We need a self-positioning buoy for the cooling and settling ponds at our plant: a small floating robot that goes to a satellite position and stays there with a water-quality logger inside. Today two people sit in a boat to do that. Our own maintenance team will build five a year and repair them with ordinary hand tools. Aim for about €3,000 each for materials, bought parts and outside work, with any tooling paid out of that.

It has to hold against 0.5 m/s of inflow and run two hours on a charge at 30 W average, from a 14.8 V pack. Our chargers give 16.8 V, 2 A through an M8 three-pin plug. The logger weighs up to 1.5 kg, measures 70 x 70 x 60 mm high and stands on four M3 screws, 60 x 60 mm apart. One person carries the buoy, so 12 kg at most with the logger in, and it travels on a 700 x 700 mm trolley. Some ponds are only 300 mm deep at the edge. The water is slightly salty and the summer sun is strong.

We lift it with a rope bridle that has a 40 x 4 snap hook (DIN 5299 C) at each end. The rope lies across the top, so no mast there. Either hook can snatch with 250 N, and the drive units will get 250 N knocks from the side against the quay. Make it IP67. Charging, switching on and an emergency stop must all work with it closed up, and the stop must work by hand, in wet gloves, without trusting software. Fingers must not reach anything that spins (ISO 13857). If it does fill with water, it still has to float so that we can fetch it.

# The design

**What the ponds ask for**

The buoy must float 12 kg at most, with enough rim above water to stay dry while it pushes. At 0.5 m/s the dynamic pressure is 125 Pa. A hull with 0.034 m² of wet frontal area and a drag coefficient near 1 then needs about 4 N, and two drive units add about 2 N. The structural cases are 250 N upwards on one lifting point and 250 N sideways on one drive unit.

**One round bowl, not two floats**

Two tubes 700 mm long would need about 148 mm diameter to carry 12 kg half sunk. Side-on, each shows 0.7 x 0.074 = 0.052 m² to the current, and there are two bodies to seal. A round bowl shows about 0.042 m² at the same 12 kg, and 0.034 m² at its own weight, from every side, and needs one lid.

The bowl is 454 mm across under a 500 mm rim and 170 mm deep, and displaces about 18 litres. I budget 8.3 kg, but a tally of parts comes nearer 9.5 kg, so I check flotation at 9.5 kg. It then floats with about 57 mm of freeboard.

It is spun from 2 mm aluminium 5052. Spinning needs a mandrel; a laminate would need a mould, long hand work on every hull and bolted-on lifting points. Stainless of the same thickness would add about 3 kg (0.6 litres of metal, 5.2 kg/litre heavier). Aluminium lets lugs, bosses and posts be welded on, located by holes and centre marks made in one jig. The rim is drilled after welding, then the hull is powder coated.

**Pushing without dipping the rim**

Buoyancy acts through the centre of the spherical bottom, 90 mm above the flange. Any thrust line below that point tips the hull. Level thrusters under the keel would run at least 260 + 47 = 307 mm below it. At 23 N that is 7 N m, against a righting moment of 93 N x 0.178 m per radian: about 24 degrees, with the rim under.

So the two thrusters sit in the stern quarters, toed out 35 degrees and tilted 22 degrees. The arm in pitch drops to 104 mm. At 23 N the same sum gives 8 degrees of trim; with the drive units' own buoyancy counted I estimate nearer 10, or 11 with the logger in. Each axis passes 310 mm from the sphere's centre, so the jet astern clears the hull by 310 - 260 - 40 = 10 mm. The yaw arm is 226 mm, so no rudder is needed. The price is that only 76% of the thrust acts along the keel, and twelve steel trim weights (1.1 kg) balance the stern.

**Motors that run wet**

A motor inside the hull would need a rotating seal below the waterline. Instead, a bought epoxy-coated stator and magnet ring run flooded in a turned base and bell, on plastic bushes that water lubricates. Full thrust of 15 N on the bush flange's 75 mm² is 0.2 MPa.

At 250 rpm per volt the motor gives 0.038 N m per ampere. The rated 0.15 N m takes 4 A and the peak 0.2 N m takes 5.3 A, within the controllers' 6 A limit. Rated thrust is about 11.5 N each, an estimate. Holding 0.5 m/s takes about 4 N each, near 1,600 rpm and 0.05 N m, or 17 W at both shafts together.

Nozzles, propellers, cones and guards are sintered PA12: at five a year no mould pays, and the nozzle carries arms, guard rings and cable slot in one piece. Each outlet guard is printed in one with a fixed, closed cap over the tail cone, which would otherwise turn in the open, 22 mm out behind the guard, with its two screw bores. The cap shuts the gap round the hub, 15% of the outlet, so it may cost some thrust. Base, shaft and collar are stainless 316 like their screws, so their wet threads make no galvanic cell.

**Knocks and snatches**

Lugs, ribs, pylons and fin web are cut from one 8 mm plate. A lug is an 8 x 15 mm bar with its eye 20 mm off the wall. 250 N gives 5.1 N m: 17 MPa at the root when it pulls upwards, and 32 MPa sideways. At 6 mm the sideways pull would give 56 MPa, close to what 5052 bears beside a weld. A rib inside, 70 mm long, spreads this along the wall.

A side knock on a nozzle acts 103 mm from the root of its 8 mm pylon: 26 N m on a 68 mm wide section, 36 MPa. At the trailing edge, 50 mm further aft, the arm is 103 + 50 x sin 37° = 133 mm and the stress 46 MPa. Annealed 5052 beside a weld yields at about 65 to 90 MPa, so a 6 mm pylon, at 82 MPa from the same knock, could yield. An 80 x 5 mm dished doubler carries the moment into the skin.

**A lid that radio passes and sun can't buckle**

A metal lid would blind the satellite receiver and radio. The lid is 3 mm PVC with a flat antenna bonded underneath, which reaches less far than a whip but leaves the top clear for the rope.

Twelve M5 bolts at 2 N m pull about 2,000 N each. That would crush PVC, so it goes through aluminium spacers: 2,000 N on the neck's 16.4 mm² is 122 MPa. The spacers stand 5 mm high and set the 3 mm EPDM gasket to 2 mm. Radial slots let the lid grow 0.7 mm in the sun. A bonded ring, 10 mm thick, keeps it from bowing between bolts.

**Everything reachable with the lid shut**

Seven welded bosses with M12 x 1.5 threads sit high on the side, under the rim. They take two cable glands, a vent, the main switch, the charge socket, the stop key's reed switch and a spare. Their nylon fittings make no cell with the aluminium.

The stop is a magnet key on a conical nose. Pulling it any way tips it off, which opens the drive relay and turns off the soft-start transistors without software.

The pack holds 14.8 x 5.2 = 77 Wh; two hours at 30 W takes 60. Power runs through a 15 A fuse, then relay, soft start and a 7.5 A fuse per drive. Each thruster's three-core lead is potted at the motor, clamped on the nozzle and rises to an elbow gland. Inside, every lead but the antenna's ends in a keyed plug.

**Ballast, logger and foam**

Three 0.5 kg steel discs sit on a stud at the keel. A logger takes their place in the weight budget, one disc per 0.5 kg, and stands on four M3 pillars in the middle of the tray. Foam blocks around and under the tray and a liner under the lid total 7.1 litres.

**Building and opening it**

Weld, drill the rim, tap the posts, coat, then press in the rim nuts. Fit the ports, ballast and foam. Test the tray on the bench and lower it in; uneven posts allow only one position. Bolt on fin and thrusters, plug in, and close the lid. For service, twelve bolts free the lid. With the leads unplugged, four screws free the tray and two a thruster, whose lead is drawn out through its gland.

Loose on a trolley, nearly 10 kg of round hull could roll off onto a foot. So each buoy is to come with a cradle, which isn't in the model yet: a 600 x 600 mm board with four padded posts 120 mm high, 260 mm apart across the hull and 160 mm along it. They bear on the bottom ahead of the thrusters and keep the fin off the board. One strap, from side to side over the lid, ties buoy and cradle to the trolley.

**Check against the brief**

- Five a year, hand-tool repair: met only by swapping bolted and plugged units; a potted motor or a cracked weld needs a workshop. Whether spare units and outside repair will do is a question for the plant.
- €3,000: not costed. The spun bowl, laser-cut webs, PVC sheet and mould-free nylon parts serve it, but prices for materials, bought parts, outside work and the mandrel must be added up.
- Holding position against 0.5 m/s: to be tested, with the guards' caps on. About 16 N of level force is estimated, at 10 degrees of trim, against 6 N of drag.
- Two hours at 30 W, 14.8 V: met by capacity, 77 Wh; whether 30 W is enough in the full current is to be tested.
- Charger: met, M8 socket for 16.8 V, 2 A.
- Logger: met, 1.5 kg and 70 x 70 x 60 mm in a bay 80 x 76 x 70 mm, on pillars 60 x 60 mm apart.
- 12 kg: met by estimate, 8.3 kg budgeted and about 9.8 kg by tally with all leads; to be weighed.
- 700 mm trolley: met, about 565 x 500 mm with the hooks; the padded cradle that holds it there has still to be drawn.
- 300 mm of water: met, 168 mm at rest and about 220 mm trimmed at full thrust.
- Salty water and sun: lid slots are provided, and isolation at the ports and fin. The stainless rim nuts sit in bare aluminium and need a sealing compound. Corrosion, ageing of the PVC and nylon, and the pack's temperature in the closed hull are to be tested.
- Bridle hooks and clear top: met, no mast, and 7 mm eyes for 4 mm wire, whose curve takes 10 - √(6² - 4²) = 5.5 mm in the 8 mm thickness.
- 250 N on a lug: met in the lug, at 17 MPa for an upward pull and 32 MPa for a sideways one, half of the 65 MPa that 5052 bears at least beside a weld. The skin around it is to be tested both ways.
- 250 N on a thruster: to be tested. The pylon's weld has 65 / 46 = 1.4 times the strength it needs at the worst spot, but for the skin behind the doubler there is no sum.
- IP67: to be tested. At the rated 23 N ahead the gland ports come down to about the water's surface, and with the logger in they can dip under. The full 30 N tips the hull 13 degrees and puts them under, so their O-rings matter. How far the 3 mm lid bends under 1 m of water has to be worked out.
- Charging, switching and stopping while closed: met; the key's grip in wet gloves is to be tested.
- Fingers: met. The slots are 3.7 mm wide and at least 10 mm from the blades, where slots up to 4 mm need 2 mm, and a closed cap covers the tail cone and its screw bores.
- Afloat when flooded: to be tested. The estimate is 10.4 litres of solids against 9.8 kg with leads, a slim reserve; if it proves too small, more foam must go in.

One more point is open: full thrust astern tips the hull an estimated 12 degrees, which brings the rim down to about the water, and can put it under with the logger in, while the controller eases off only from 12 degrees of tilt. It must ease off earlier, or get a lower thrust limit astern.

**What comes next**

The tests and open points listed above hold up the buoy's release. Two more tests go with them:

1. Thrust: measure it with the caps on the guards.
2. Hooks: try one in the 8 mm thick eye, where the drawing leaves its wire about 0.5 mm on one side and 1 mm on the other.

design.py (build123d, millimetres) builds the pieces and their assembly, and ends with product, the parts list, where each made piece names the folder of its shop programs. Its other words: bodies: what moves as one, the first standing still; joins: how the copies of a body hold; joints: a tree, each at 0 in the pose drawn; after: joints that move first; holds_by: the pair that keeps a setting, or hand, or load; cables: drawn only; order: each copy with the way it comes from, and how far; show: about six seconds of the product at work; comes_out: pulls right out; slack: loose by nature, but captive; in_place: wound, tied or threaded where it sits; yearly: how many are made in a year; spec: the ratings, loads, sizes and flows of such a product; drives: what moves each axis; tools: tool points with their payload; balances: it walks, flies, swims or balances. Part 1 of 2:

FILE: design.py
"""Round self-positioning buoy: a spun hull under a bolted lid, steered by two ducted thrusters. The bow is at -y, port at +x."""

import math

from build123d import *


UP = (Align.CENTER, Align.CENTER, Align.MIN)
DOWN = (Align.CENTER, Align.CENTER, Align.MAX)
SIDES = (1, -1)  # port, starboard
CLEAR = {3: 3.4, 4: 4.5, 5: 5.5, 8: 8.5}  # holes that screws pass through
PITCH = {3: 0.5, 4: 0.7, 5: 0.8, 8: 1.25, 12: 1.5}
EDGE = 0.4  # lead-in chamfers
SPIGOT_PLAY = 0.3  # of welded spigots in the bowl's holes
TAB_W, TAB_HOLE = 6, 10.3  # the hole takes the 8 x 6 tab that locates a welded web; the weld fills it
MARK_D, MARK_DEPTH = 2, 0.6  # centre marks inside the bowl, by which posts and ribs are tacked
PRINT_PLAY = 0.5  # on the diameter, where a printed piece slips over or into another

# Bowl; heights in the hull count from the top of the flange
RIM_D = 500
BOWL_R = 227
BOWL_DEPTH = 170
CROWN_R = 260
KNUCKLE_R = 95
WALL = 2
FLANGE_BEND = 2  # under the flange
KEEL_HOLE = 20  # centres the blank on the mandrel
CROWN_Z = CROWN_R - BOWL_DEPTH
KNUCKLE_X = BOWL_R - KNUCKLE_R
KNUCKLE_Z = CROWN_Z - math.sqrt((CROWN_R - KNUCKLE_R) ** 2 - KNUCKLE_X**2)
CROWN_ANGLE = math.degrees(math.asin(KNUCKLE_X / (CROWN_R - KNUCKLE_R)))

# Lid and its seal
LID_T = 3
BOLTS = 12
BOLT_CIRCLE = 475
BOLT_D, BOLT_L = 5, 25  # 2 N m and threadlocker; washer and spacer carry the 2000 N, and the lid only the gasket's 105 N, 4.4 MPa
CLINCH_HOLE, CLINCH_SHANK, CLINCH_D, CLINCH_H = 6.4, 0.9, 8.7, 2  # free-running M5 nuts, captive in the flange
GASKET_T, LID_Z = 3, 2  # free, and squeezed by a third under the lid
GASKET_D, GASKET_BORE = 498, 452
SPACER_D, SPACER_FOOT, SPACER_NECK, SPACER_BORE = 9, 1.7, 7, 5.3  # the neck stands through the lid, which is never pinched
SPACER_H = LID_Z + LID_T
LID_SLOT_L, LID_SLOT_W = 9, 7.4  # radial, under the washers: 1 each way, of which 40 K of sun takes 0.7
RING_D, RING_BORE, RING_T, RING_LEAD = 446, 416, 10, 1.5  # keeps the lid from bowing off the gasket between bolts
LINER_D = 414  # flotation and shade under the lid

# Lugs, hooks and rope
WEB_T = 8  # lugs, their ribs, pylons and fin web
LUG_H = 15
LUG_EYE = 7  # takes the 4 mm wire of a DIN 5299 C hook
LUG_X, LUG_Z = 238, -50
RIB_L, RIB_DEPTH = 70, 16  # inside, spreads the lug's moment along the wall
LUG_TAB = 5  # reaches through the wall into a notch in the rib
LUG_DIP = math.degrees(math.asin((KNUCKLE_Z - LUG_Z) / KNUCKLE_R))
HOOK_L, HOOK_WIDE, HOOK_EYE, HOOK_WIRE = 40, 20, 6, 4  # DIN 5299 C 40 x 4
HOOK_RIVET, HOOK_TIP = 6.6, 22
HOOK_AT, HOOK_SWING = (0, -245), 15  # centre of the bow hook's wide end, and how it lies
ROPE_D = 6

# Ports, 33 above the waterline and sheltered by the flange: nothing on them reaches past the rim
PORT_THREAD = 12  # M12 x 1.5, as on cable glands and vents
PORT_DIP = 9
GLANDS_AT, MAIN_SWITCH_AT, KEY_AT, SPARE_AT, CHARGE_AT = (68, 112), 40, 50, 79, 130
VENT_AT = 202  # nearly abeam, where pitching leaves it dry
PORT_HOLE = 18
BOSS_D, BOSS_H, BOSS_SPIGOT = 26, 3, 9
SEAL_CORD, SEAL_SEAT_D, SEAL_SEAT_DEPTH = 1.5, 15.8, 1.15  # O-ring 12 x 1.5
FITTING_AF, FITTING_HEX, FITTING_THREAD_L = 17, 5, 12
ELBOW_D, ELBOW_OUT, ELBOW_DROP = 14, 12.5, 24
KNOB_D, KNOB_L, KNOB_STEM, SWITCH_THROW = 16, 11, 6, 90
CHARGE_THREAD, CHARGE_DEPTH, CAP_D, CAP_L = 8, 6, 13, 8  # M8 x 1 circular connector, IEC 61076-2-104
REED_NOSE_D, REED_NOSE_L = 16, 2.5  # a 45 degree cone, off which the key tips whichever way it is pulled
KEY_D, KEY_L, KEY_GAP, KEY_EYE, KEY_BAIL, KEY_BAIL_T = 22, 7, 0.3, 4, 2.5, 5
MAGNET_D, MAGNET_T = 10, 3

# Ballast and reserve flotation
SEAT_D, SEAT_H, SEAT_EDGE = 50, 24, 1
SEAT_THREAD_L, SEAT_CORE, SEAT_DRILL_L = 15, 6.8, 19
STUD_L, STUD_IN = 50, 12
BALLAST_D, BALLAST_T, BALLAST_DISCS = 116, 6, 3  # a payload takes their place, one disc for each 0.5 kg
TRIM_D, TRIM_STACK, TRIM_X, TRIM_Y, TRIM_BOLT_L = 50, 6, 26, -112, 50  # they balance the thrusters
TRIM_BAR_W, TRIM_BAR_T = 16, 6  # tapped and under the tray, so that the weights are changed from above
FOAM_SPAN, FOAM_AT = 62, (167, 237, 303, 5.5)  # the vent stands between the first two, the bow's rib between the next
FOAM_IN, FOAM_OUT, FOAM_TOP, FOAM_H = 142, 223, -12, 87
BILGE_SPAN, BILGE_AT = 78, (-5, 90, 185)  # foam under the tray; a leak runs between the blocks to the probe
BILGE_IN, BILGE_OUT, BILGE_TOP, BILGE_H = 66, 162, -104, 54

# Tray and what stands on it, placed from the middle of its top face
TRAY_D, TRAY_T, TRAY_Z = 280, 4, -96
POST_D, POST_CIRCLE, POST_THREAD_L = 16, 250, 11  # drilled and tapped after welding, in a jig on the rim's holes
POST_ANGLES = (45, 135, 235, 305)  # uneven, so that the tray goes in one way only
POST_SLOPE = round(math.degrees(math.asin(POST_CIRCLE / 2 / (CROWN_R - WALL))))
POST_L = round(TRAY_Z - TRAY_T - CROWN_Z + math.sqrt((CROWN_R - WALL) ** 2 - (POST_CIRCLE / 2) ** 2) - 0.2, 1)
TRIM_AT = [(s * TRIM_X, TRIM_Y) for s in SIDES]
PAYLOAD_HOLES = (60, 60)  # four M3 pillars about the hull's axis, under a free bay 80 x 76 and 70 high
BATTERY, BATTERY_AT, BATTERY_CORNER = (140, 38, 38), (0, -61), 5
BATTERY_WELL = (BATTERY[0] + 0.6, BATTERY[1] + 0.6, 1)
STRAP_X, STRAP_W, STRAP_T, SLOT_W = 36, 20, 1.2, 4
DESICCANT, DESICCANT_AT = (50, 36, 12), (-90, 12)
PROBE_AT, PROBE_L, PROBE_STEM, PROBE_HEAD = (-50, 50), 59, 53, 6  # the stem is threaded to its end
SPREADER, SPREADER_Y, SPREADER_SCREWS = (116, 56, 5), 94, [(0, s * 20) for s in SIDES]
ESC, ESC_X, ESC_EARS, ESC_PLATE_T, ESC_PLUG_L = (26, 46, 11), 30, 36, 2, 14
ESC_PLUG_W = 17
BOARD_T, BOARD_HOLE = 1.6, 3.2
POWER_BOARD, POWER_AT, POWER_HOLES, POWER_LIFT = (104, 70), (87, 14), (94, 60), 10
CONTROL_D, CONTROL_AT, CONTROL_HOLES, CONTROL_LIFT = 96, (-90, 12), (42, 72), 60
COMPASS, COMPASS_AT = (20, 27, 3), (-192, 34)  # on the foam, 150 or more from battery, power leads and steel
ANTENNA_D, ANTENNA_H, ANTENNA_ROOM = 80, 14, 82  # a flush, upright radiator under the middle of the lid, its top above the rim

# Keyed connectors, socket and plug together: poles, pitch, length, width, height
CONNECTORS = {"XT60": (2, 7.2, 15.5, 8, 22), "XT30": (2, 5, 10.2, 5.2, 17), **{f"XH{n}": (n, 2.5, 2.5 * n + 2.4, 5.8, 10) for n in range(2, 8)}}
PIN_HOLES = {"XT60": 4.5, "XT30": 1.8}
# Sockets on each board: kind, x, y, turn
POWER_SOCKETS = {
    "battery": ("XT60", 45, 0, 90), "port": ("XT30", -46, 17.5, 90), "starboard": ("XT30", -46, 4, 90), "link": ("XH7", -46, -14, 90),
    "key": ("XH2", 13, -29, 0), "switch": ("XH3", 24, -29, 0), "charge": ("XH5", 38, -19, 0),
}
CONTROL_SOCKETS = {
    "link": ("XH7", 36, -13, 90), "port": ("XH3", 37, 4, 90), "starboard": ("XH3", 37, 16, 90), "probe": ("XH2", 8, 40, 0),
    "compass": ("XH4", -7, 40, 0), "payload": ("XH6", 0, -34, 0),
}
COAX_AT = (-33, 13)

# Thrusters; along a thruster, z runs aft from the motor's seat.
# Buoyancy and pressure drag act through the crown's centre. Each axis is toed out, so that the jet astern passes 10 clear of the hull,
# and tilted up, so that its arm in pitch is 104. Were all the drag to act at that centre, the rated 23 N ahead would trim the hull 10 degrees, with the gland ports about at the water's surface, and the full 30 N 13, with the rim barely dry and those ports under.
# The arm in yaw is 226, so 0.5 N each way turns it at 60 degrees a second. The controller gives a turn 4 N each way at most, and eases off from 12 degrees of tilt.
POD_TOE, POD_TILT, POD_SPLAY = 35, 22, 52
POD_REACH, POD_Y = 310, 200  # from the crown's centre to the axis, and along the axis from there
PROP_D, PROP_PITCH, BLADES, BLADE_Z, BLADE_EDGE = 76, 60, 3, 34, 1
BLADE_SECTIONS = [(16, 19, 4.4), (24, 27, 3.6), (32, 30, 2.6), (39, 22, 1.8)]  # radius, chord, thickness
HUB_D, HUB_FRONT, HUB_BACK, HUB_END = 42, -10, 7, 4
NOZZLE_R, THROAT_R, NOZZLE_FRONT, NOZZLE_BACK, NOZZLE_LIP = 47.5, 39.5, -9, 50, 2.5
ARMS, ARM_CHORD, ARM_T, ARM_Z = 4, 14, 4, 0
GUARD_RINGS, GUARD_GAP, GUARD_BAR, GUARD_SPOKES = 3, 3.7, 1.4, 6  # slots up to 4 need only 2 to the blades (ISO 13857)
GUARD_RIM, GUARD_L, GUARD_EAR_X, GUARD_EAR_W, GUARD_BOSS_L = 2.5, 6, 47, 8, 14
PAD_W, PAD_L, PAD_TOP, PAD_Z, PAD_SCREWS = 38, 44, 53, 28, (28, 34)
INSERTS = {3: (4, 6), 4: (5, 8)}  # diameter, length
LEAD_D, LEAD_Z = 6, 14  # PUR cable 3 x 0.75 mm2; it leaves sideways, behind an arm
LEAD_WAY, LEAD_SLANT = 7, 4  # its slot in the ring runs on aft, for the lead to slant through while the motor goes in
CLAMP_R, CLAMP_W, CLAMP_L, CLAMP_T, CLAMP_CORNER, CLAMP_LUG_T, CLAMP_SCREW_X = 54, 26, 12, 7, 3, 10, 8  # strain relief on the nozzle
CLAMP_RIB, CLAMP_RIB_W, CLAMP_RIB_PITCH = 0.5, 2, 6  # two ribs press into the sheath all round when the clamp is shut
BASE_D, BASE_T, BASE_SCREW_R = 32, 9, 12
BASE_SCREW_IN, BASE_THREAD_L, BASE_DRILL_L = 4.5, 5.5, 7  # blind, so that the well's floor is whole
BASE_SCREW_L, NOSE_SCREW_L = 10, 20
CUP_BORE, CUP_FOOT, CUP_TOP = 29, 7.5, 19  # the well in which the lead is spliced to the windings and potted
SHEATH_END, POTTED_L, RESIN_COVER = 11, 16, 2  # 300 mm2 of roughened and primed sheath lie in the resin
SPOUT_WALL, SPOUT_CORNER = 2, 1  # the lead enters by a close hole in the spout's end; the resin is poured into the spout, clear of the stator
PEG_D, PEG_R, PEG_ANGLE, PEG_DEPTH, PEG_ARM_T = 2.5, 11.5, 225, 2, 2  # clocks the cup on the base
SHOULDER_D, TUBE_D, TUBE_END = 14, 12, 40
STATOR_D, STATOR_Z, STATOR_L, STATOR_ARMS, COIL_END = 28, 23, 14, 9, 3
SHAFT_D, SHAFT_PLAY, SHAFT_SEAT_D, SHAFT_PRESS, SHAFT_END_D = 6, 0.04, 5, 0.04, 4.8  # the seat is knurled
BUSH_D, BUSH_PRESS, BUSH_L, BUSH_FLANGE, BUSH_FLANGE_T = 8, 0.06, 6, 12, 1  # the shaft's flange and the collar keep the bushes in
BUSH_BORE = 6.1  # as sold; pressed in it closes to 6.04, which leaves the journal 0.08 of play
END_PLAY = 0.2
THRUST_D, THRUST_T = 13, 2  # the shaft's flange: its bare, finely turned face takes the thrust ahead, and the bell is pressed up to its back, on epoxy that seals the seat's mouth
COLLAR_D, COLLAR_L, COLLAR_ROOM, GROOVE_D, GROOVE_W, SET_SCREW_L = 13, 6, 15, 5, 3, 4
BELL_D, BELL_BORE, BELL_STEP_D, BELL_MOUTH, BELL_END = 38, 33, 31, 21, 5  # its wall is the magnets' back iron
AIR_GAP, MAGNET_BOND = 0.5, 0.08
PROP_SCREW_R, FLUSH_D, TAIL_SCREW_SEAT = 10, 3, 3.5
NOSE_L, TAIL_L, CONE_SPIGOT, HEAD_ROOM = 26, 26, 1.5, 6.2
BASE_SCREW_SEAT, NOSE_SCREW_SEAT = BASE_SCREW_IN - BASE_SCREW_L, BASE_SCREW_IN - NOSE_SCREW_L
THRUST_FACE = TUBE_END + BUSH_FLANGE_T + END_PLAY / 2
BELL_FLOOR = THRUST_FACE + THRUST_T
BELL_BACK = BELL_FLOOR + BELL_END
PROP_BACK = BELL_BACK + HUB_END
COLLAR_Z = -BUSH_FLANGE_T - END_PLAY / 2 - COLLAR_L / 2
SHAFT_FRONT, SHAFT_BACK = -8, 56

# Brackets, pylons and fin
BRACKET_T, BRACKET_H, BRACKET_CORNER = 6, 22, 5
FORK_W, FORK_L, FORK_CORNER, FORK_SLOT = 20, 36, 2, 8.4
FORK_BOLTS, FORK_BOLT_Z, FORK_BOLT_L = 16, 15, 30  # the full thread passes the locknut's ring
PYLON_AT, PYLON_ROOT, PYLON_FOOT, PYLON_TABS = 37, 68, 46, (0, 18)  # the root lies so many degrees round the crown from the axis's nearest point
DOUBLER_D, DOUBLER_T = 80, 5  # spreads a knock on the nozzle into the skin
FIN_T, FIN_GAP, FIN_FRONT, FIN_BACK, FIN_FOOT, FIN_CORNER = 4, 8, 15, 50, (130, 225), 10
FIN_WEB_DEPTH, FIN_WEB_ENDS, FIN_BOLT_DEPTH, FIN_BOLT_ANGLES = 30, (20, 44), 20, (24, 32, 40)
FIN_WEB_AT, FIN_WEB_TABS = sum(FIN_WEB_ENDS) / 2, (-25, 25)

RIM_Z = 225  # over the fin's foot, which grounds before the nozzles


def polar(radius, degrees):
    return radius * math.cos(math.radians(degrees)), radius * math.sin(math.radians(degrees))


def on_crown(radius, degrees):
    """A point at that radius from the crown's centre and so far round from the keel, counted from the keel."""
    down, out = polar(radius, degrees)
    return out, CROWN_R - down


def copies(piece, places):
    return [place * piece for place in places]


def corners(size, at=(0, 0)):
    return [(at[0] + i * size[0] / 2, at[1] + j * size[1] / 2) for i in SIDES for j in SIDES]


BOLT_ANGLES = [k * 360 / BOLTS for k in range(BOLTS)]
FITTINGS = {"Vent-1": VENT_AT, "Cable gland-1": GLANDS_AT[0], "Cable gland-2": GLANDS_AT[1], "Reed switch-1": KEY_AT, "Main switch-1": MAIN_SWITCH_AT, "Charge socket-1": CHARGE_AT, "Blanking plug-1": SPARE_AT}
PORT_ANGLES = list(FITTINGS.values())
LUG_ANGLES = (270, 90)
GUARD_RADII = [HUB_D / 2 + k * (GUARD_GAP + GUARD_BAR) - GUARD_BAR / 2 for k in range(1, GUARD_RINGS + 1)]
BASE_SCREWS = [polar(BASE_SCREW_R, a) for a in (45, 225)]
NOSE_SCREWS = [polar(BASE_SCREW_R, a) for a in (135, 315)]
BASE_HOLES = [polar(BASE_SCREW_R, 90 * k) for k in range(4)]  # in the base, which is turned with its lead
CLAMP_SCREWS = [(s * CLAMP_SCREW_X, CLAMP_R) for s in SIDES]
PROP_SCREWS = [(s * PROP_SCREW_R, 0) for s in SIDES]
FLUSH_HOLES = [(0, s * PROP_SCREW_R) for s in SIDES]
GUARD_SCREWS = [(s * GUARD_EAR_X, 0) for s in SIDES]
FIN_BOLTS = [on_crown(CROWN_R + FIN_BOLT_DEPTH, a) for a in FIN_BOLT_ANGLES]
ESC_SCREWS = [(s * ESC_X + e * ESC_EARS / 2, 0) for s in SIDES for e in SIDES]
SHORT_STANDOFFS_AT = corners(POWER_HOLES[::-1], POWER_AT) + corners(PAYLOAD_HOLES)
LONG_STANDOFFS_AT = corners(CONTROL_HOLES, CONTROL_AT)
STANDOFFS_AT = SHORT_STANDOFFS_AT + LONG_STANDOFFS_AT
SPREADER_SCREWS_AT = [(x, y + SPREADER_Y) for x, y in SPREADER_SCREWS]
POSTS_AT = [polar(POST_CIRCLE / 2, a) for a in POST_ANGLES]
TRAY_HOLES = {
    CLEAR[3]: STANDOFFS_AT + SPREADER_SCREWS_AT,
    CLEAR[5]: TRIM_AT + POSTS_AT,  # wide for the posts' M4
    CLEAR[8]: [PROBE_AT],
}
SLOT_L = STRAP_W + SLOT_W + 1
TRAY_SLOTS = corners((2 * STRAP_X, BATTERY[1] + SLOT_W - 1), BATTERY_AT) + [(DESICCANT_AT[0], DESICCANT_AT[1] + s * (DESICCANT[1] + SLOT_W - 1) / 2) for s in SIDES]


# ---------------------------------------------------------------- places

HULL = Pos(0, 0, RIM_Z)
KEEL = HULL * Pos(0, 0, -BOWL_DEPTH)
TRAY = HULL * Pos(0, 0, TRAY_Z)
POWER = TRAY * Pos(*POWER_AT, POWER_LIFT) * Rot(0, 0, -90)
CONTROL = TRAY * Pos(*CONTROL_AT, CONTROL_LIFT)
FLIP = Rot(180, 0, 0)
FORE_AND_AFT = Plane.YZ.location  # a flat piece that stands along the keel: x aft, y up
FIN = KEEL * FORE_AND_AFT * Pos(0, 0, -FIN_T / 2)
HOOK_SMALL, HOOK_BIG = (HOOK_EYE + HOOK_WIRE) / 2, (HOOK_WIDE - HOOK_WIRE) / 2
HOOK_HIGH = HOOK_L - 1.5 * HOOK_WIRE - HOOK_BIG


def rim(angle, z):
    return HULL * Rot(0, 0, angle) * Pos(BOLT_CIRCLE / 2, 0, z)


def lug(angle):
    return HULL * Rot(0, 0, angle) * Pos(LUG_X, WEB_T / 2, LUG_Z) * Plane.XZ.location


def hook(end):
    """The bow hook (end 1) and the stern hook (end -1) lie flat, with the wide end through the lug."""
    wide_end = Pos(*HOOK_AT) * Rot(0, 0, HOOK_SWING)
    flat = Plane(origin=(-HOOK_HIGH, HOOK_SMALL - HOOK_BIG, 0), x_dir=(0, -1, 0), z_dir=(1, 0, 0)).location
    return HULL * Pos(0, 0, LUG_Z) * Rot(90 - 90 * end, 0, 0) * wide_end * flat


def knuckle(angle, dip, out=0):
    """On the knuckle's outer skin, z pointing out of the hull and x down it."""
    return HULL * Rot(0, 0, angle) * Pos(KNUCKLE_X, 0, KNUCKLE_Z) * Rot(0, 90 + dip, 0) * Pos(0, 0, KNUCKLE_R + out)


def port(angle, out=0):
    """The boss's shoulder sinks to the edge of its hole."""
    return knuckle(angle, PORT_DIP, out - 0.17)


def splay(side):
    """At the crown's centre, y along the thruster's axis, which lies below."""
    return HULL * Pos(0, 0, CROWN_Z) * Rot(0, 0, side * POD_TOE) * Rot(-POD_TILT, 0, 0) * Rot(0, -side * POD_SPLAY, 0)


def root(side):
    """On the outer skin under a pylon, z pointing into the hull."""
    return splay(side) * Rot(PYLON_AT, 0, 0) * Pos(0, 0, -CROWN_R)


def pylon(side):
    return root(side) * Pos(-WEB_T / 2, 0, 0) * FORE_AND_AFT


def pod(side, x=0, y=0, z=0):
    return splay(side) * Plane(origin=(0, POD_Y, -POD_REACH), x_dir=(-1, 0, 0), z_dir=(0, 1, 0)).location * Pos(x, y, z)


def lead_way(side):
    """Within a thruster: y runs along the lead, out through the upper outboard quarter."""
    return Pos(0, 0, LEAD_Z) * Rot(0, 0, side * 180 / ARMS)


def motor(side, x=0, y=0, z=0):
    """On the motor's seat, y along the lead."""
    return pod(side) * lead_way(side) * Pos(x, y, z - LEAD_Z)


def pad(side, x=0, y=0, z=0):
    """On the nozzle's pad: y aft, z toward the hull."""
    return splay(side) * Pos(x, POD_Y + PAD_Z + y, PAD_TOP - POD_REACH + z)


def fork_bolt(side, y, out):
    """Across the bracket's fork, z pointing outboard."""
    return pad(side, 0, y, FORK_BOLT_Z) * Rot(0, 90 * side, 0) * Pos(0, 0, out)


def socket(board, name, pole=0, up=0):
    kind, x, y, turn = (POWER_SOCKETS if board is POWER else CONTROL_SOCKETS)[name]
    return board * Pos(x, y, BOARD_T) * Rot(0, 0, turn) * Pos(pole * CONNECTORS[kind][1] / 2, 0, up * CONNECTORS[kind][4])


def esc(side, x=0, y=0, z=0):
    return TRAY * Pos(side * ESC_X + x, SPREADER_Y + y, SPREADER[2] + z)


FIN_ROOT = KEEL * Pos((FIN_T + WEB_T) / 2, 0, CROWN_R) * Rot(FIN_WEB_AT, 0, 0) * Pos(0, 0, -CROWN_R)
# In the bowl's own coordinates: holes for tabs, z pointing out, and centre marks on the inner skin, z pointing in
TAB_HOLES = [HULL.inverse() * place for place in (
    *[knuckle(a, LUG_DIP) for a in LUG_ANGLES],
    *[web * Pos(0, y, CROWN_R - math.sqrt(CROWN_R**2 - y**2)) * FLIP for web, tabs in ((root(1), PYLON_TABS), (root(-1), PYLON_TABS), (FIN_ROOT, FIN_WEB_TABS)) for y in tabs],
)]
RIB_ARC = math.degrees(math.asin((RIB_L + MARK_D) / 2 / (KNUCKLE_R - WALL)))
POST_TOES = [math.degrees(math.asin((POST_CIRCLE + s * (POST_D + MARK_D)) / 2 / (CROWN_R - WALL))) for s in SIDES]
MARKS = [HULL.inverse() * knuckle(a, LUG_DIP - RIB_ARC, -WALL) * FLIP for a in LUG_ANGLES]
MARKS += [Pos(0, 0, CROWN_Z) * Rot(0, 0, a) * Rot(0, -toe, 0) * Pos(0, 0, WALL - CROWN_R) for a in POST_ANGLES for toe in POST_TOES]


# ---------------------------------------------------------------- hull


def make_bowl():
    flange_x, flange_z = BOWL_R + FLANGE_BEND, -WALL - FLANGE_BEND
    with BuildPart() as bowl:
        with BuildSketch(Plane.XZ):
            with BuildLine():
                ends = []
                for inset in (0, WALL):  # outer skin, inner skin
                    crown = CenterArc((0, CROWN_Z), CROWN_R - inset, -90, CROWN_ANGLE)
                    side = CenterArc((KNUCKLE_X, KNUCKLE_Z), KNUCKLE_R - inset, CROWN_ANGLE - 90, 90 - CROWN_ANGLE)
                    bend = CenterArc((flange_x, flange_z), FLANGE_BEND + inset, 180, -90)
                    Line(side @ 1, bend @ 0)
                    flange = Line(bend @ 1, (RIM_D / 2, inset - WALL))
                    ends.append((crown @ 0, flange @ 1))
                for outer, inner in zip(*ends):
                    Line(outer, inner)
            make_face()
        revolve(axis=Axis.Z)
        Hole(KEEL_HOLE / 2)
        with PolarLocations(BOLT_CIRCLE / 2, BOLTS):
            Hole(CLINCH_HOLE / 2, 2 * WALL)
        with Locations(*[HULL.inverse() * port(a) for a in PORT_ANGLES]):
            Cylinder(PORT_HOLE / 2, 4 * WALL, mode=Mode.SUBTRACT)
        with Locations(*TAB_HOLES):
            Cylinder(TAB_HOLE / 2, 4 * WALL, mode=Mode.SUBTRACT)
        with Locations(*[place * Pos(0, 0, -MARK_DEPTH) for place in MARKS]):
            Cone(0, MARK_D, 2 * MARK_DEPTH, align=UP, mode=Mode.SUBTRACT)
    return bowl.part


def make_lid():
    with BuildPart() as lid:
        Cylinder(RIM_D / 2, LID_T, align=UP)
        chamfer(lid.edges().sort_by(Axis.Z)[-1], EDGE)
        with BuildSketch():
            with PolarLocations(BOLT_CIRCLE / 2, BOLTS):
                SlotOverall(LID_SLOT_L, LID_SLOT_W)
        extrude(amount=LID_T, mode=Mode.SUBTRACT)
    return lid.part


def make_lid_ring():
    with BuildPart() as ring:
        Cylinder(RING_D / 2, RING_T, align=UP)
        chamfer(ring.edges().sort_by(Axis.Z)[-1], RING_LEAD)  # leads the lid into the bowl
        Hole(RING_BORE / 2)
    return ring.part


def make_lid_liner():
    with BuildPart() as liner:
        Cylinder(LINER_D / 2, RING_T, align=UP)
        Hole(ANTENNA_ROOM / 2)
    return liner.part


def make_gasket():
    with BuildPart() as gasket:
        with BuildSketch():
            Circle(GASKET_D / 2)
            Circle(GASKET_BORE / 2, mode=Mode.SUBTRACT)
            with PolarLocations(BOLT_CIRCLE / 2, BOLTS):
                Circle(SPACER_D / 2, mode=Mode.SUBTRACT)
        extrude(amount=GASKET_T)
    return gasket.part


def make_spacer():
    with BuildPart() as spacer:
        Cylinder(SPACER_D / 2, SPACER_FOOT, align=UP)
        Cylinder(SPACER_NECK / 2, SPACER_H, align=UP)
        Hole(SPACER_BORE / 2)
    return spacer.part


LUG_ROOT = Pos(KNUCKLE_X - LUG_X, KNUCKLE_Z - LUG_Z) * Rot(0, 0, -LUG_DIP) * Pos(KNUCKLE_R, 0)  # in the flat of lug and rib


def make_lug():
    with BuildPart() as bar:
        with BuildSketch():
            Circle(LUG_H / 2)
            Rectangle(2 * LUG_H, LUG_H, align=(Align.MAX, Align.CENTER))
            with Locations((KNUCKLE_X - LUG_X, KNUCKLE_Z - LUG_Z)):  # the root follows the knuckle
                Circle(KNUCKLE_R, mode=Mode.SUBTRACT)
            with Locations(LUG_ROOT):
                Rectangle(2 * LUG_TAB, TAB_W)
            Circle(LUG_EYE / 2, mode=Mode.SUBTRACT)
        extrude(amount=WEB_T)
    return bar.part


def bowl_inside(x, z):
    """Half the section of the room in the bowl, counted from that radius and height."""
    with BuildSketch(mode=Mode.PRIVATE) as room:
        with BuildLine():
            crown = CenterArc((-x, CROWN_Z - z), CROWN_R - WALL, -90, CROWN_ANGLE)
            side = CenterArc((KNUCKLE_X - x, KNUCKLE_Z - z), KNUCKLE_R - WALL, CROWN_ANGLE - 90, 90 - CROWN_ANGLE)
            Polyline(side @ 1, (BOWL_R - WALL - x, -z), (-x, -z), crown @ 0)
        make_face()
    return room.sketch


def make_lug_rib():
    with BuildPart() as rib:
        with BuildSketch() as outline:
            add(bowl_inside(LUG_X, LUG_Z))
            with Locations(LUG_ROOT * Pos(-WALL, 0)):
                RectangleRounded(2 * RIB_DEPTH, RIB_L, WEB_T / 2, mode=Mode.INTERSECT)
            with Locations(LUG_ROOT):
                Rectangle(2 * LUG_TAB + SPIGOT_PLAY, TAB_W + SPIGOT_PLAY, mode=Mode.SUBTRACT)
        extrude(outline.sketch, amount=WEB_T, dir=(0, 0, 1))
    return rib.part


def tabs(places, length):
    """Tabs that end at the inner skin, in the flat of a web whose root is at the origin."""
    with BuildSketch(mode=Mode.PRIVATE) as row:
        with Locations(*[(x, CROWN_R - math.sqrt((CROWN_R - WALL) ** 2 - x**2)) for x in places]):
            Rectangle(TAB_W, length + 1, align=(Align.CENTER, Align.MAX))
    return row.sketch


def make_doubler():
    with BuildPart() as dish:
        with BuildSketch(Plane.XZ):
            with BuildLine():
                inner, outer = [CenterArc((0, CROWN_R), radius, -90, math.degrees(math.asin(DOUBLER_D / 2 / (CROWN_R + DOUBLER_T)))) for radius in (CROWN_R, CROWN_R + DOUBLER_T)]
                Line(inner @ 0, outer @ 0)
                Line(inner @ 1, outer @ 1)
            make_face()
        revolve(axis=Axis.Z)
        with Locations(*[(0, y) for y in PYLON_TABS]):
            Hole(TAB_HOLE / 2)
    return dish.part


def make_pylon():
    seat = CROWN_R + DOUBLER_T
    front, back = [(x, CROWN_R - math.sqrt(seat**2 - x**2)) for x in (-PYLON_ROOT / 2, PYLON_ROOT / 2)]
    fork = Pos(0, CROWN_R) * Rot(0, 0, -PYLON_AT) * Pos(POD_Y + PAD_Z, PAD_TOP - POD_REACH)  # x along the thruster's pad
    foot = [(fork * Pos(s * PYLON_FOOT / 2, y)).position for s, y in ((-1, BRACKET_T), (1, BRACKET_T), (1, BRACKET_H + WEB_T / 2))]
    with BuildPart() as web:
        with BuildSketch() as outline:
            with BuildLine():
                Polyline(front, *foot, back)
                RadiusArc(back, front, seat)
            make_face()
            fillet(outline.vertices().sort_by_distance((0, CROWN_R))[-2:], WEB_T / 2)
            add(tabs(PYLON_TABS, WALL + DOUBLER_T))
            with Locations(*[fork * Pos(s * FORK_BOLTS / 2, FORK_BOLT_Z) for s in SIDES]):
                Circle(CLEAR[4] / 2, mode=Mode.SUBTRACT)
        extrude(outline.sketch, amount=WEB_T, dir=(0, 0, 1))
    return web.part


def make_fin_web():
    ends = [on_crown(CROWN_R, a) for a in FIN_WEB_ENDS]
    edge = [on_crown(CROWN_R + FIN_WEB_DEPTH, a) for a in FIN_WEB_ENDS]
    with BuildPart() as web:
        with BuildSketch() as outline:
            with BuildLine():
                Line(ends[0], edge[0])
                RadiusArc(*edge, -CROWN_R - FIN_WEB_DEPTH)
                Line(edge[1], ends[1])
                RadiusArc(ends[1], ends[0], CROWN_R)
            make_face()
            fillet(outline.vertices().sort_by_distance((0, CROWN_R))[-2:], WEB_T)
            with Locations(Pos(*on_crown(CROWN_R, FIN_WEB_AT)) * Rot(0, 0, FIN_WEB_AT)):
                add(tabs(FIN_WEB_TABS, WALL))
            with Locations(*FIN_BOLTS):
                Circle(CLEAR[5] / 2, mode=Mode.SUBTRACT)
        extrude(outline.sketch, amount=WEB_T, dir=(0, 0, 1))
    return web.part


def make_fin():
    front, back = [on_crown(CROWN_R + FIN_GAP, a) for a in (FIN_FRONT, FIN_BACK)]
    foot = BOWL_DEPTH - RIM_Z
    with BuildPart() as fin:
        with BuildSketch() as outline:
            with BuildLine():
                Polyline(front, (FIN_FOOT[0], foot), (FIN_FOOT[1], foot), back)
                RadiusArc(back, front, CROWN_R + FIN_GAP)
            make_face()
            fillet(outline.vertices(), FIN_CORNER / 2)
            with Locations(*FIN_BOLTS):
                Circle(CLEAR[5] / 2, mode=Mode.SUBTRACT)
        extrude(amount=FIN_T, dir=(0, 0, 1))
    return fin.part


def make_port_boss():
    with BuildPart() as boss:
        Cylinder(BOSS_D / 2, BOSS_H, align=UP)
        chamfer(boss.edges().sort_by(Axis.Z)[-1], EDGE)
        Cylinder((PORT_HOLE - SPIGOT_PLAY) / 2, BOSS_SPIGOT, align=DOWN)
        with Locations((0, 0, BOSS_H)):
            CounterBoreHole(PORT_THREAD / 2, SEAL_SEAT_D / 2, SEAL_SEAT_DEPTH)
    return boss.part


def make_ballast_seat():
    with BuildPart() as seat:
        Cylinder(SEAT_D / 2, SEAT_H, align=UP)
        chamfer(seat.edges().sort_by(Axis.Z)[-1], SEAT_EDGE)
        with Locations((0, 0, CROWN_R)):  # the underside follows the floor
            Sphere(CROWN_R - WALL, mode=Mode.INTERSECT)
        Cylinder((KEEL_HOLE - SPIGOT_PLAY) / 2, SEAT_H, align=UP)
        with Locations((0, 0, SEAT_H)):
            Hole(8 / 2, SEAT_THREAD_L)
            Hole(SEAT_CORE / 2, SEAT_DRILL_L)
    return seat.part


def make_tray_post():
    with BuildPart() as post:
        Cylinder(POST_D / 2, POST_L + POST_D, align=DOWN)
        split(bisect_by=Plane(Pos(0, 0, -POST_L) * Rot(0, -POST_SLOPE, 0)))
        Hole(4 / 2, POST_THREAD_L)
        Hole((4 - PITCH[4]) / 2, POST_THREAD_L + 3)
    return post.part


def make_weight(diameter, screw):
    with BuildPart() as disc:
        Cylinder(diameter / 2, BALLAST_T, align=UP)
        Hole(CLEAR[screw] / 2)
    return disc.part


def make_ballast_disc():
    return make_weight(BALLAST_D, 8)


def make_trim_weight():
    return make_weight(TRIM_D, 5)


def make_trim_bar():
    with BuildPart() as bar:
        with BuildSketch():
            SlotCenterToCenter(2 * TRIM_X, TRIM_BAR_W)
            with Locations(*[(s * TRIM_X, 0) for s in SIDES]):
                Circle(5 / 2, mode=Mode.SUBTRACT)
        extrude(amount=TRIM_BAR_T)
    return bar.part


def make_foam(span, inner, outer, top, height):
    """A sector that lies on the bowl's floor, counted from its top face."""
    with BuildPart() as block:
        with BuildSketch(Plane.XZ.rotated((0, 0, -span / 2))):
            add(bowl_inside(0, top))
            with Locations((inner, 0)):
                Rectangle(outer - inner, height, align=(Align.MIN, Align.MAX), mode=Mode.INTERSECT)
        revolve(axis=Axis.Z, revolution_arc=span)
    return block.part


def make_foam_block():
    return make_foam(FOAM_SPAN, FOAM_IN, FOAM_OUT, FOAM_TOP, FOAM_H)


def make_bilge_foam():
    return make_foam(BILGE_SPAN, BILGE_IN, BILGE_OUT, BILGE_TOP, BILGE_H)


def make_magnet_key():
    depth = REED_NOSE_L - KEY_GAP
    with BuildPart() as key:
        Cylinder(KEY_D / 2, KEY_L, align=UP)
        fillet(key.edges().sort_by(Axis.Z)[-1], 2)
        with BuildSketch(Plane.XZ):  # low bail for the lanyard
            with Locations((0, KEY_L + KEY_EYE / 2)):
                Circle(KEY_EYE / 2 + KEY_BAIL)
                Rectangle(KEY_EYE + 2 * KEY_BAIL, KEY_EYE / 2 + 1, align=(Align.CENTER, Align.MAX))
                Circle(KEY_EYE / 2 - 0.1, mode=Mode.SUBTRACT)
        extrude(amount=KEY_BAIL_T / 2, both=True)
        Cone(REED_NOSE_D / 2, REED_NOSE_D / 2 - depth, depth, align=UP, mode=Mode.SUBTRACT)
        with Locations(FLIP):
            Hole((MAGNET_D + PRINT_PLAY) / 2, depth + MAGNET_T)
    return key.part


# ---------------------------------------------------------------- tray


def make_tray():
    with BuildPart() as tray:
        Cylinder(TRAY_D / 2, TRAY_T, align=DOWN)
        with BuildSketch():  # well that locates the battery
            with Locations(BATTERY_AT):
                RectangleRounded(*BATTERY_WELL[:2], BATTERY_CORNER)
        extrude(amount=-BATTERY_WELL[2], mode=Mode.SUBTRACT)
        with BuildSketch():
            with Locations(*TRAY_SLOTS):
                SlotOverall(SLOT_L, SLOT_W)
        extrude(amount=-TRAY_T, mode=Mode.SUBTRACT)
        for diameter, places in TRAY_HOLES.items():
            with Locations(*places):
                Hole(diameter / 2)
    return tray.part


def make_heat_spreader():
    with BuildPart() as plate:
        with BuildSketch():
            RectangleRounded(*SPREADER[:2], 5)
            with Locations(*ESC_SCREWS, *SPREADER_SCREWS):  # tapped
                Circle(3 / 2, mode=Mode.SUBTRACT)
        extrude(amount=SPREADER[2])
    return plate.part


def make_power_board():
    with BuildPart() as board:
        with BuildSketch():
            RectangleRounded(*POWER_BOARD, 3)
            with Locations(*corners(POWER_HOLES)):
                Circle(BOARD_HOLE / 2, mode=Mode.SUBTRACT)
            for kind, x, y, turn in POWER_SOCKETS.values():
                if kind in PIN_HOLES:
                    with Locations((x, y)), PolarLocations(CONNECTORS[kind][1] / 2, 2, turn):
                        Circle(PIN_HOLES[kind] / 2, mode=Mode.SUBTRACT)
        extrude(amount=BOARD_T)
    return board.part


def make_control_board():
    with BuildPart() as board:
        Cylinder(CONTROL_D / 2, BOARD_T, align=UP)
        with Locations(*corners(CONTROL_HOLES)):
            Hole(BOARD_HOLE / 2)
    return board.part


# ---------------------------------------------------------------- thruster


def make_bracket():
    with BuildPart() as bracket:
        with BuildSketch():
            RectangleRounded(PAD_W, PAD_L, BRACKET_CORNER)
        extrude(amount=BRACKET_T)
        with BuildSketch(Plane.XY.offset(BRACKET_T)):  # two cheeks that take the pylon between them
            RectangleRounded(FORK_W, FORK_L, FORK_CORNER)
            Rectangle(FORK_SLOT, FORK_L, mode=Mode.SUBTRACT)
        extrude(amount=BRACKET_H - BRACKET_T)
        chamfer(bracket.edges().filter_by(Axis.Y).group_by(Axis.Z)[-1].sort_by(Axis.X)[1:3], EDGE)
        with Locations(*corners(PAD_SCREWS)):
            Hole(CLEAR[4] / 2)
        with Locations(*[Pos(0, s * FORK_BOLTS / 2, FORK_BOLT_Z) * Rot(0, 90, 0) for s in SIDES]):
            Hole(CLEAR[4] / 2)
    return bracket.part


def guard_ears():
    with BuildSketch(mode=Mode.PRIVATE) as ears:
        SlotCenterToCenter(2 * GUARD_EAR_X, GUARD_EAR_W)
        Circle(THROAT_R + 1.5, mode=Mode.SUBTRACT)
    return ears.sketch


def lead_bed():
    """The room for the lead in its clamp, along y, with two ribs that bite into the sheath."""
    with BuildPart() as bed:
        with BuildSketch():
            with Locations((0, CLAMP_R)):
                Rectangle(LEAD_D / 2, 2 * CLAMP_L, align=(Align.MIN, Align.CENTER))
            with Locations(*[(LEAD_D / 2 - CLAMP_RIB, CLAMP_R + s * CLAMP_RIB_PITCH / 2) for s in SIDES]):
                Rectangle(LEAD_D, CLAMP_RIB_W, align=(Align.MIN, Align.CENTER), mode=Mode.SUBTRACT)
        revolve(axis=Axis.Y)
    return bed.part


def make_lead_clamp():
    bed = lead_bed()
    with BuildPart() as clamp:
        with BuildSketch():
            with Locations((0, CLAMP_R)):
                RectangleRounded(CLAMP_W, CLAMP_L, CLAMP_CORNER)
        extrude(amount=CLAMP_T)
        add(bed, mode=Mode.SUBTRACT)
        with Locations(*CLAMP_SCREWS):
            Hole(CLEAR[3] / 2)
    return clamp.part


def make_nozzle(side=1):
    lead, bed = lead_way(side), lead_bed()
    lip_z, pad_face = NOZZLE_FRONT + NOZZLE_LIP, Plane(origin=(0, PAD_TOP, PAD_Z), x_dir=(1, 0, 0), z_dir=(0, 1, 0))
    with BuildPart() as nozzle:
        with BuildSketch(pad_face):
            RectangleRounded(PAD_W, PAD_L, BRACKET_CORNER)
        extrude(amount=THROAT_R - 5 - PAD_TOP)
        Cylinder(NOZZLE_R - 2 * NOZZLE_LIP - 1, 4 * PAD_L, mode=Mode.SUBTRACT)
        with BuildSketch(Plane.XZ):  # foil section: round lip, flared inlet, straight throat, thin trailing edge
            with BuildLine():
                lip = CenterArc((NOZZLE_R - NOZZLE_LIP, lip_z), NOZZLE_LIP, 0, -150)
                inlet = TangentArc(lip @ 1, (THROAT_R, ARM_Z + 5), tangent=lip % 1)
                back = TangentArc(lip @ 0, (THROAT_R + NOZZLE_LIP, NOZZLE_BACK), tangent=(0, 1))
                Polyline(inlet @ 1, (THROAT_R, NOZZLE_BACK - 8), (THROAT_R + 0.5, NOZZLE_BACK), back @ 1)
            make_face()
        revolve(axis=Axis.Z)
        with Locations((0, 0, HUB_FRONT)):
            Cylinder(HUB_D / 2, HUB_BACK - HUB_FRONT, align=UP)
        for k in range(ARMS):
            with BuildSketch(Plane(Rot(0, 0, (k + 0.5) * 360 / ARMS) * Pos(HUB_D / 2 - 1, 0, ARM_Z) * Rot(0, 90, 0))):
                Ellipse(ARM_CHORD / 2 - 0.5, ARM_T / 2)
            extrude(amount=NOZZLE_R - NOZZLE_LIP - HUB_D / 2)
        with BuildSketch(Plane.XZ):  # guard rings in the inlet
            with Locations(*[(radius, ARM_Z) for radius in GUARD_RADII]):
                SlotOverall(GUARD_L + 1, GUARD_BAR, rotation=90)
        revolve(axis=Axis.Z)
        with BuildSketch(Plane.XY.offset(NOZZLE_BACK)):  # bosses for the outlet guard
            add(guard_ears())
        extrude(amount=-GUARD_BOSS_L)
        with Locations(*[(*at, NOZZLE_BACK) for at in GUARD_SCREWS]):
            Hole(INSERTS[3][0] / 2, INSERTS[3][1] + 1.5)
        with Locations((0, 0, HUB_BACK)):  # seat of the motor base, and room for the collar
            Hole((BASE_D + PRINT_PLAY) / 2, HUB_BACK)
            Cone(BASE_D / 2, BASE_D / 2 + 2 * EDGE, 2 * EDGE, align=DOWN, mode=Mode.SUBTRACT)
            Hole(COLLAR_ROOM / 2)
        with Locations(*NOSE_SCREWS):
            Hole(CLEAR[3] / 2)
        with Locations(*[Pos(*at, HUB_FRONT) * FLIP for at in BASE_SCREWS]):
            CounterBoreHole(CLEAR[3] / 2, HEAD_ROOM / 2, BASE_SCREW_SEAT - HUB_FRONT)
        with BuildSketch(Plane(lead)):  # lug for the lead's clamp
            with Locations((0, CLAMP_R + CLAMP_L / 2)):
                RectangleRounded(CLAMP_W, CLAMP_R + CLAMP_L / 2 - THROAT_R - 1, CLAMP_CORNER, align=(Align.CENTER, Align.MAX))
        extrude(amount=-CLAMP_LUG_T)
        with BuildSketch(Plane(lead * Pos(0, CLAMP_R - CLAMP_L / 2, LEAD_SLANT / 2) * Rot(90, 0, 0))):  # the lead's slot in the ring
            SlotCenterToCenter(LEAD_SLANT, LEAD_WAY, rotation=90)
        extrude(amount=CLAMP_L, mode=Mode.SUBTRACT)
        add(lead * bed, mode=Mode.SUBTRACT)
        with Locations(*[lead * Pos(*at) for at in CLAMP_SCREWS]):
            Cylinder(INSERTS[3][0] / 2, INSERTS[3][1] + 1.5, align=DOWN, mode=Mode.SUBTRACT)
        with Locations(pad_face):
            with Locations(*corners(PAD_SCREWS)):
                Hole(INSERTS[4][0] / 2, INSERTS[4][1] + 1)
    return nozzle.part


def make_mirrored_nozzle():
    """The starboard nozzle: the lead's clamp lies on the other hand, and the holes for the motor are as in the port one."""
    return make_nozzle(-1)


def make_guard():
    outlet = THROAT_R + 0.5
    with BuildPart() as guard:
        with BuildSketch():
            Circle(outlet + GUARD_RIM)
            Circle(outlet, mode=Mode.SUBTRACT)
            for radius in reversed(GUARD_RADII):
                Circle(radius + GUARD_BAR / 2)
                Circle(radius - GUARD_BAR / 2, mode=Mode.SUBTRACT)
            with PolarLocations(GUARD_RADII[0], GUARD_SPOKES):
                Rectangle(outlet - GUARD_RADII[0] + 1, GUARD_BAR, align=(Align.MIN, Align.CENTER))
            add(guard_ears())
        extrude(amount=GUARD_L)
        with BuildSketch(Plane.XZ):  # closed cap on the inmost ring, over the turning tail cone
            with Locations((0, GUARD_L)):
                Ellipse(GUARD_RADII[0] + GUARD_BAR / 2, TAIL_L + GUARD_BAR)
                Ellipse(GUARD_RADII[0] - GUARD_BAR / 2, TAIL_L, mode=Mode.SUBTRACT)
                Rectangle(HUB_D, 2 * TAIL_L, align=(Align.MIN, Align.MIN), mode=Mode.INTERSECT)
        revolve(axis=Axis.Z)
        with Locations(*GUARD_SCREWS):
            Hole(CLEAR[3] / 2)
    return guard.part


def make_cone(length):
    with BuildPart() as cone:
        with BuildSketch(Plane.XZ):
            Ellipse(HUB_D / 2, length)
            Rectangle(HUB_D, length, align=(Align.MIN, Align.MIN), mode=Mode.INTERSECT)
        revolve(axis=Axis.Z)
    return cone.part


def make_nose_cone():
    seat = HUB_FRONT - NOSE_SCREW_SEAT
    with BuildPart() as nose:
        add(make_cone(NOSE_L))
        Cylinder((COLLAR_ROOM - PRINT_PLAY) / 2, CONE_SPIGOT, align=DOWN)
        chamfer(nose.edges().sort_by(Axis.Z)[0], EDGE)
        with Locations(*[(-x, y, NOSE_L) for x, y in NOSE_SCREWS]):
            CounterBoreHole(CLEAR[3] / 2, HEAD_ROOM / 2, NOSE_L - seat)
        Hole(FLUSH_D / 2)  # water reaches the forward bush
    return nose.part


def make_tail_cone():
    with BuildPart() as tail:
        add(make_cone(TAIL_L))
        with Locations(FLIP):  # centres on the shaft's end
            CounterSinkHole((SHAFT_END_D + PRINT_PLAY) / 2, SHAFT_END_D / 2 + 0.8, SHAFT_BACK - PROP_BACK + 1, 90)
        with Locations(*[(*at, TAIL_L) for at in PROP_SCREWS]):
            CounterBoreHole(CLEAR[3] / 2, HEAD_ROOM / 2, TAIL_L - TAIL_SCREW_SEAT)
        with Locations(*FLUSH_HOLES):
            Hole(FLUSH_D / 2)
    return tail.part


def make_right_propeller():
    mouth = CUP_TOP + 1
    with BuildPart() as blade:
        for radius, chord, thickness in BLADE_SECTIONS:
            slope = math.degrees(math.atan2(PROP_PITCH, math.tau * radius))
            with BuildSketch(Plane(origin=(radius, 0, BLADE_Z), x_dir=(0, *polar(1, slope)), z_dir=(1, 0, 0))):
                with BuildLine():  # the same on both faces, to push ahead and astern
                    back, face = [ThreePointArc((-chord / 2, s * BLADE_EDGE / 2), (0, s * thickness / 2), (chord / 2, s * BLADE_EDGE / 2)) for s in SIDES]
                    Line(back @ 0, face @ 0)
                    Line(back @ 1, face @ 1)
                make_face()
        loft()
        Cylinder(PROP_D / 2, PROP_BACK, align=UP, mode=Mode.INTERSECT)
    with BuildPart() as propeller:
        with Locations((0, 0, mouth)):
            Cylinder(HUB_D / 2, PROP_BACK - mouth, align=UP)
        with PolarLocations(0, BLADES, 30):
            add(blade.part)
        with Locations(Pos(0, 0, mouth) * FLIP):  # slips over the rotor bell
            CounterSinkHole((BELL_D + PRINT_PLAY) / 2, BELL_D / 2 + 0.8, BELL_BACK - mouth, 90)
        Hole((SHAFT_SEAT_D + PRINT_PLAY) / 2)
        with Locations(*PROP_SCREWS):
            Hole(CLEAR[3] / 2)
        with Locations(*FLUSH_HOLES):
            Hole(FLUSH_D / 2)
    return propeller.part


def make_left_propeller():
    with BuildPart() as propeller:
        add(mirror(make_right_propeller(), Plane.YZ, mode=Mode.PRIVATE))
    return propeller.part

def make_motor_base():
    with BuildPart() as base:
        Cylinder(BASE_D / 2, CUP_FOOT, align=UP)
        Cylinder((CUP_BORE - PRINT_PLAY) / 2, BASE_T, align=UP)  # centres the cup
        Cylinder(SHOULDER_D / 2, STATOR_Z, align=UP)
        Cylinder(TUBE_D / 2, TUBE_END, align=UP)
        Hole(BUSH_D / 2)
        rims = base.edges().filter_by(GeomType.CIRCLE).group_by(Axis.Z)
        chamfer(rims[0] + rims[-1], EDGE)
        with Locations(*[Pos(*at) * FLIP for at in BASE_HOLES]):
            Hole(3 / 2, BASE_THREAD_L)
            Hole((3 - PITCH[3]) / 2, BASE_DRILL_L)
        with Locations((*polar(PEG_R, PEG_ANGLE), BASE_T)):
            Hole((PEG_D + PRINT_PLAY) / 2, PEG_DEPTH)
    return base.part


def well(wall=0):
    """The outline of the resin: round the motor's tube, and out along the lead; with a wall, that of the spout."""
    with BuildSketch(mode=Mode.PRIVATE) as outline:
        Circle(CUP_BORE / 2)
        RectangleRounded(LEAD_D + 2 * (RESIN_COVER + wall), SHEATH_END + POTTED_L + wall, SPOUT_CORNER + wall, align=(Align.CENTER, Align.MIN))
    return outline.sketch


def make_potting_cup():
    with BuildPart() as cup:
        with BuildSketch(Plane.XY.offset(CUP_FOOT)):
            Circle(HUB_D / 2)
            add(well(SPOUT_WALL))
        extrude(amount=CUP_TOP - CUP_FOOT)
        Hole(CUP_BORE / 2)
        with BuildSketch(Plane.XY.offset(BASE_T)):
            add(well())
        extrude(amount=CUP_TOP - BASE_T, mode=Mode.SUBTRACT)
        with Locations((0, 0, LEAD_Z)):
            Cylinder(LEAD_D / 2, THROAT_R, rotation=(-90, 0, 0), align=UP, mode=Mode.SUBTRACT)
        with Locations(Rot(0, 0, PEG_ANGLE) * Pos(PEG_R, 0, BASE_T + PRINT_PLAY)):  # the peg, on an arm over the floor
            Cylinder(PEG_D / 2, PEG_DEPTH, align=DOWN)
            with Locations((-PEG_D, 0)):
                Box(CUP_BORE / 2 - PEG_R + 2 * PEG_D, 2 * PEG_D, PEG_ARM_T, align=(Align.MIN, Align.CENTER, Align.MIN))
    return cup.part


def make_potting():
    """The resin round the three splices and the end of the lead's sheath."""
    cup = make_potting_cup()
    with BuildPart() as resin:
        with BuildSketch(Plane.XY.offset(BASE_T)):
            add(well())
        extrude(amount=CUP_TOP - BASE_T)
        Hole(SHOULDER_D / 2)
        add(cup, mode=Mode.SUBTRACT)
        with Locations((0, SHEATH_END, LEAD_Z)):
            Cylinder(LEAD_D / 2, THROAT_R, rotation=(-90, 0, 0), align=UP, mode=Mode.SUBTRACT)
    return resin.part


def make_shaft():
    with BuildPart() as shaft:
        with Locations((0, 0, SHAFT_FRONT)):
            Cylinder((SHAFT_D - SHAFT_PLAY) / 2, THRUST_FACE - SHAFT_FRONT, align=UP)
        with Locations((0, 0, THRUST_FACE)):
            Cylinder(THRUST_D / 2, THRUST_T, align=UP)
        Cylinder((SHAFT_SEAT_D + SHAFT_PRESS) / 2, BELL_BACK, align=UP)
        Cylinder(SHAFT_END_D / 2, SHAFT_BACK, align=UP)
        rims = shaft.edges().filter_by(GeomType.CIRCLE).sort_by(Axis.Z)
        chamfer([rims[0], rims[-1]], EDGE)
        with BuildSketch(Plane.XZ):  # groove for the collar's set screw
            with Locations((GROOVE_D / 2, COLLAR_Z)):
                Rectangle(SHAFT_D, GROOVE_W, align=(Align.MIN, Align.CENTER))
        revolve(axis=Axis.Z, mode=Mode.SUBTRACT)
    return shaft.part


def make_collar():
    with BuildPart() as collar:
        Cylinder(COLLAR_D / 2, COLLAR_L)
        Hole(SHAFT_D / 2)
        chamfer(collar.edges().filter_by(GeomType.CIRCLE), EDGE)
        with Locations(Pos(COLLAR_D / 2, 0, 0) * Rot(0, 90, 0)):
            Hole(3 / 2, COLLAR_D / 2)
    return collar.part


def make_rotor_bell():
    with BuildPart() as bell:
        with Locations((0, 0, BELL_MOUTH)):
            Cylinder(BELL_D / 2, BELL_BACK - BELL_MOUTH, align=UP)
        chamfer(bell.edges().sort_by(Axis.Z)[-1], EDGE)
        with Locations(Pos(0, 0, BELL_MOUTH) * FLIP):  # the magnet ring stops on the step
            CounterSinkHole(BELL_BORE / 2, BELL_BORE / 2 + EDGE, STATOR_Z + STATOR_L - BELL_MOUTH, 90)
            Hole(BELL_STEP_D / 2, BELL_FLOOR - BELL_MOUTH)
        with Locations(Pos(0, 0, BELL_FLOOR) * FLIP):
            CounterSinkHole(SHAFT_SEAT_D / 2, SHAFT_SEAT_D / 2 + EDGE / 2, BELL_END, 90)
        with Locations(*PROP_SCREWS):
            Hole(3 / 2)
        with Locations(*FLUSH_HOLES):
            Hole(FLUSH_D / 2)
    return bell.part


# ---------------------------------------------------------------- bought units


def make_stator():
    with BuildPart() as stator:
        with BuildSketch():  # laminations: a ring, and arms with pole shoes
            Circle(STATOR_D / 2)
            Circle(STATOR_D / 2 - 1, mode=Mode.SUBTRACT)
            with PolarLocations(STATOR_D / 2, STATOR_ARMS, 90 + 180 / STATOR_ARMS):
                Rectangle(4, 2, mode=Mode.SUBTRACT)
            Circle(TUBE_D / 2 + 2)
            with PolarLocations(TUBE_D / 2, STATOR_ARMS, 90):
                Rectangle((STATOR_D - TUBE_D) / 2 - 0.5, 2.6, align=(Align.MIN, Align.CENTER))
            Circle(TUBE_D / 2 + 0.03, mode=Mode.SUBTRACT)
        extrude(amount=STATOR_L)
        with Locations(FLIP):
            CounterSinkHole(TUBE_D / 2, TUBE_D / 2 + EDGE, STATOR_L, 90)
        for k in range(STATOR_ARMS):  # a coil on each arm
            with BuildSketch(Plane(Rot(0, 0, 90 + k * 360 / STATOR_ARMS) * Pos(TUBE_D / 2 + 2.3, 0, STATOR_L / 2) * Rot(0, 90, 0))):
                SlotOverall(STATOR_L + 2 * COIL_END, 5.6)
            extrude(amount=4.3)
    return stator.part


def make_ring(outside, bore, height):
    with BuildPart() as ring:
        Cylinder(outside / 2, height, align=UP)
        Hole(bore / 2)
    return ring.part


def make_magnet_ring():
    with BuildPart() as ring:
        Cylinder(BELL_BORE / 2 - MAGNET_BOND, STATOR_L, align=UP)
        chamfer(ring.edges().filter_by(GeomType.CIRCLE), EDGE)
        Hole(STATOR_D / 2 + AIR_GAP)
    return ring.part


def make_bush():
    with BuildPart() as bush:
        Cylinder((BUSH_D + BUSH_PRESS) / 2, BUSH_L - BUSH_FLANGE_T, align=DOWN)
        chamfer(bush.edges().sort_by(Axis.Z)[0], EDGE)
        Cylinder(BUSH_FLANGE / 2, BUSH_FLANGE_T, align=UP)
        with Locations((0, 0, BUSH_FLANGE_T)):  # the mouth clears the corner of the shaft's flange
            CounterSinkHole(BUSH_BORE / 2, BUSH_BORE / 2 + EDGE, BUSH_L, 90)
    return bush.part


def make_snap_hook():
    turn = 180 + 2 * math.degrees(math.atan2(HOOK_BIG - HOOK_SMALL, HOOK_HIGH - HOOK_EYE / 2))
    with BuildPart() as body:
        with BuildLine(Plane.XZ):  # from the gate's tip over the wide end, down the back and round to the rivet
            Line((HOOK_SMALL, HOOK_TIP), (HOOK_SMALL, HOOK_HIGH))
            wide = CenterArc((HOOK_SMALL - HOOK_BIG, HOOK_HIGH), HOOK_BIG, 0, turn)
            narrow = CenterArc((0, HOOK_EYE / 2), HOOK_SMALL, turn, 360 - turn)
            Line(wide @ 1, narrow @ 0)
            Line(narrow @ 1, (HOOK_SMALL, HOOK_RIVET + HOOK_WIRE / 2))
        with BuildSketch(Plane((HOOK_SMALL, 0, HOOK_RIVET + HOOK_WIRE / 2))):
            Circle(HOOK_WIRE / 2)
        sweep()
        with Locations(*[(HOOK_SMALL, s * 2.7, z) for s in SIDES for z in (HOOK_RIVET + 1, HOOK_TIP - 0.4)]):
            Box(2 * HOOK_WIRE, HOOK_WIRE, 2 * HOOK_WIRE, mode=Mode.SUBTRACT)  # flats for the gate's forks
        with Locations(Location((HOOK_SMALL, 0, HOOK_RIVET), (90, 0, 0))):
            Cylinder(0.75, HOOK_WIRE, mode=Mode.SUBTRACT)
    return body.part


def make_hook_gate():
    with BuildPart() as gate:
        with Locations((HOOK_SMALL, 0, HOOK_RIVET)):
            with Locations((0, 0, -HOOK_WIRE / 2)):
                Cylinder(HOOK_WIRE / 2, HOOK_TIP - HOOK_RIVET + 5.3, align=UP)
            Box(2 * HOOK_WIRE, 1.6, 6.2, mode=Mode.SUBTRACT)  # fork round the rivet
            with Locations((0, 0, HOOK_TIP - HOOK_RIVET - 0.6)):
                Box(2 * HOOK_WIRE, 1.6, 2 * HOOK_WIRE, align=UP, mode=Mode.SUBTRACT)  # fork round the hook's end
            Cylinder(0.7, HOOK_WIRE, rotation=(90, 0, 0))
    return gate.part


def hexagon(flats, height, z=0):
    """A hexagon with its corners turned off, standing on z."""
    with BuildPart() as prism:
        with Locations((0, 0, z)):
            Cylinder(0.58 * flats, height, align=UP)
        chamfer(prism.edges().filter_by(GeomType.CIRCLE), 0.07 * flats)
        with BuildSketch(Plane.XY.offset(z)):
            RegularPolygon(flats / 2, 6, major_radius=False)
        extrude(amount=height, mode=Mode.INTERSECT)
    return prism.part


def shank(diameter, length):
    with BuildPart() as rod:
        Cylinder(diameter / 2, length, align=DOWN)
        chamfer(rod.edges().sort_by(Axis.Z)[0], diameter / 10)
    return rod.part


def key_socket(flats, top, depth):
    with BuildPart() as prism:
        with BuildSketch(Plane.XY.offset(top)):
            RegularPolygon(flats / 2, 6, major_radius=False)
        extrude(amount=-depth)
    return prism.part


def make_fitting():
    """Thread, sealing face and hexagon, which all the ports' fittings have; by itself, the blanking plug."""
    with BuildPart() as fitting:
        add(shank(PORT_THREAD, FITTING_THREAD_L))
        Cylinder(FITTING_AF / 2, 1, align=UP)
        add(hexagon(FITTING_AF, FITTING_HEX - 1, 1))
    return fitting.part
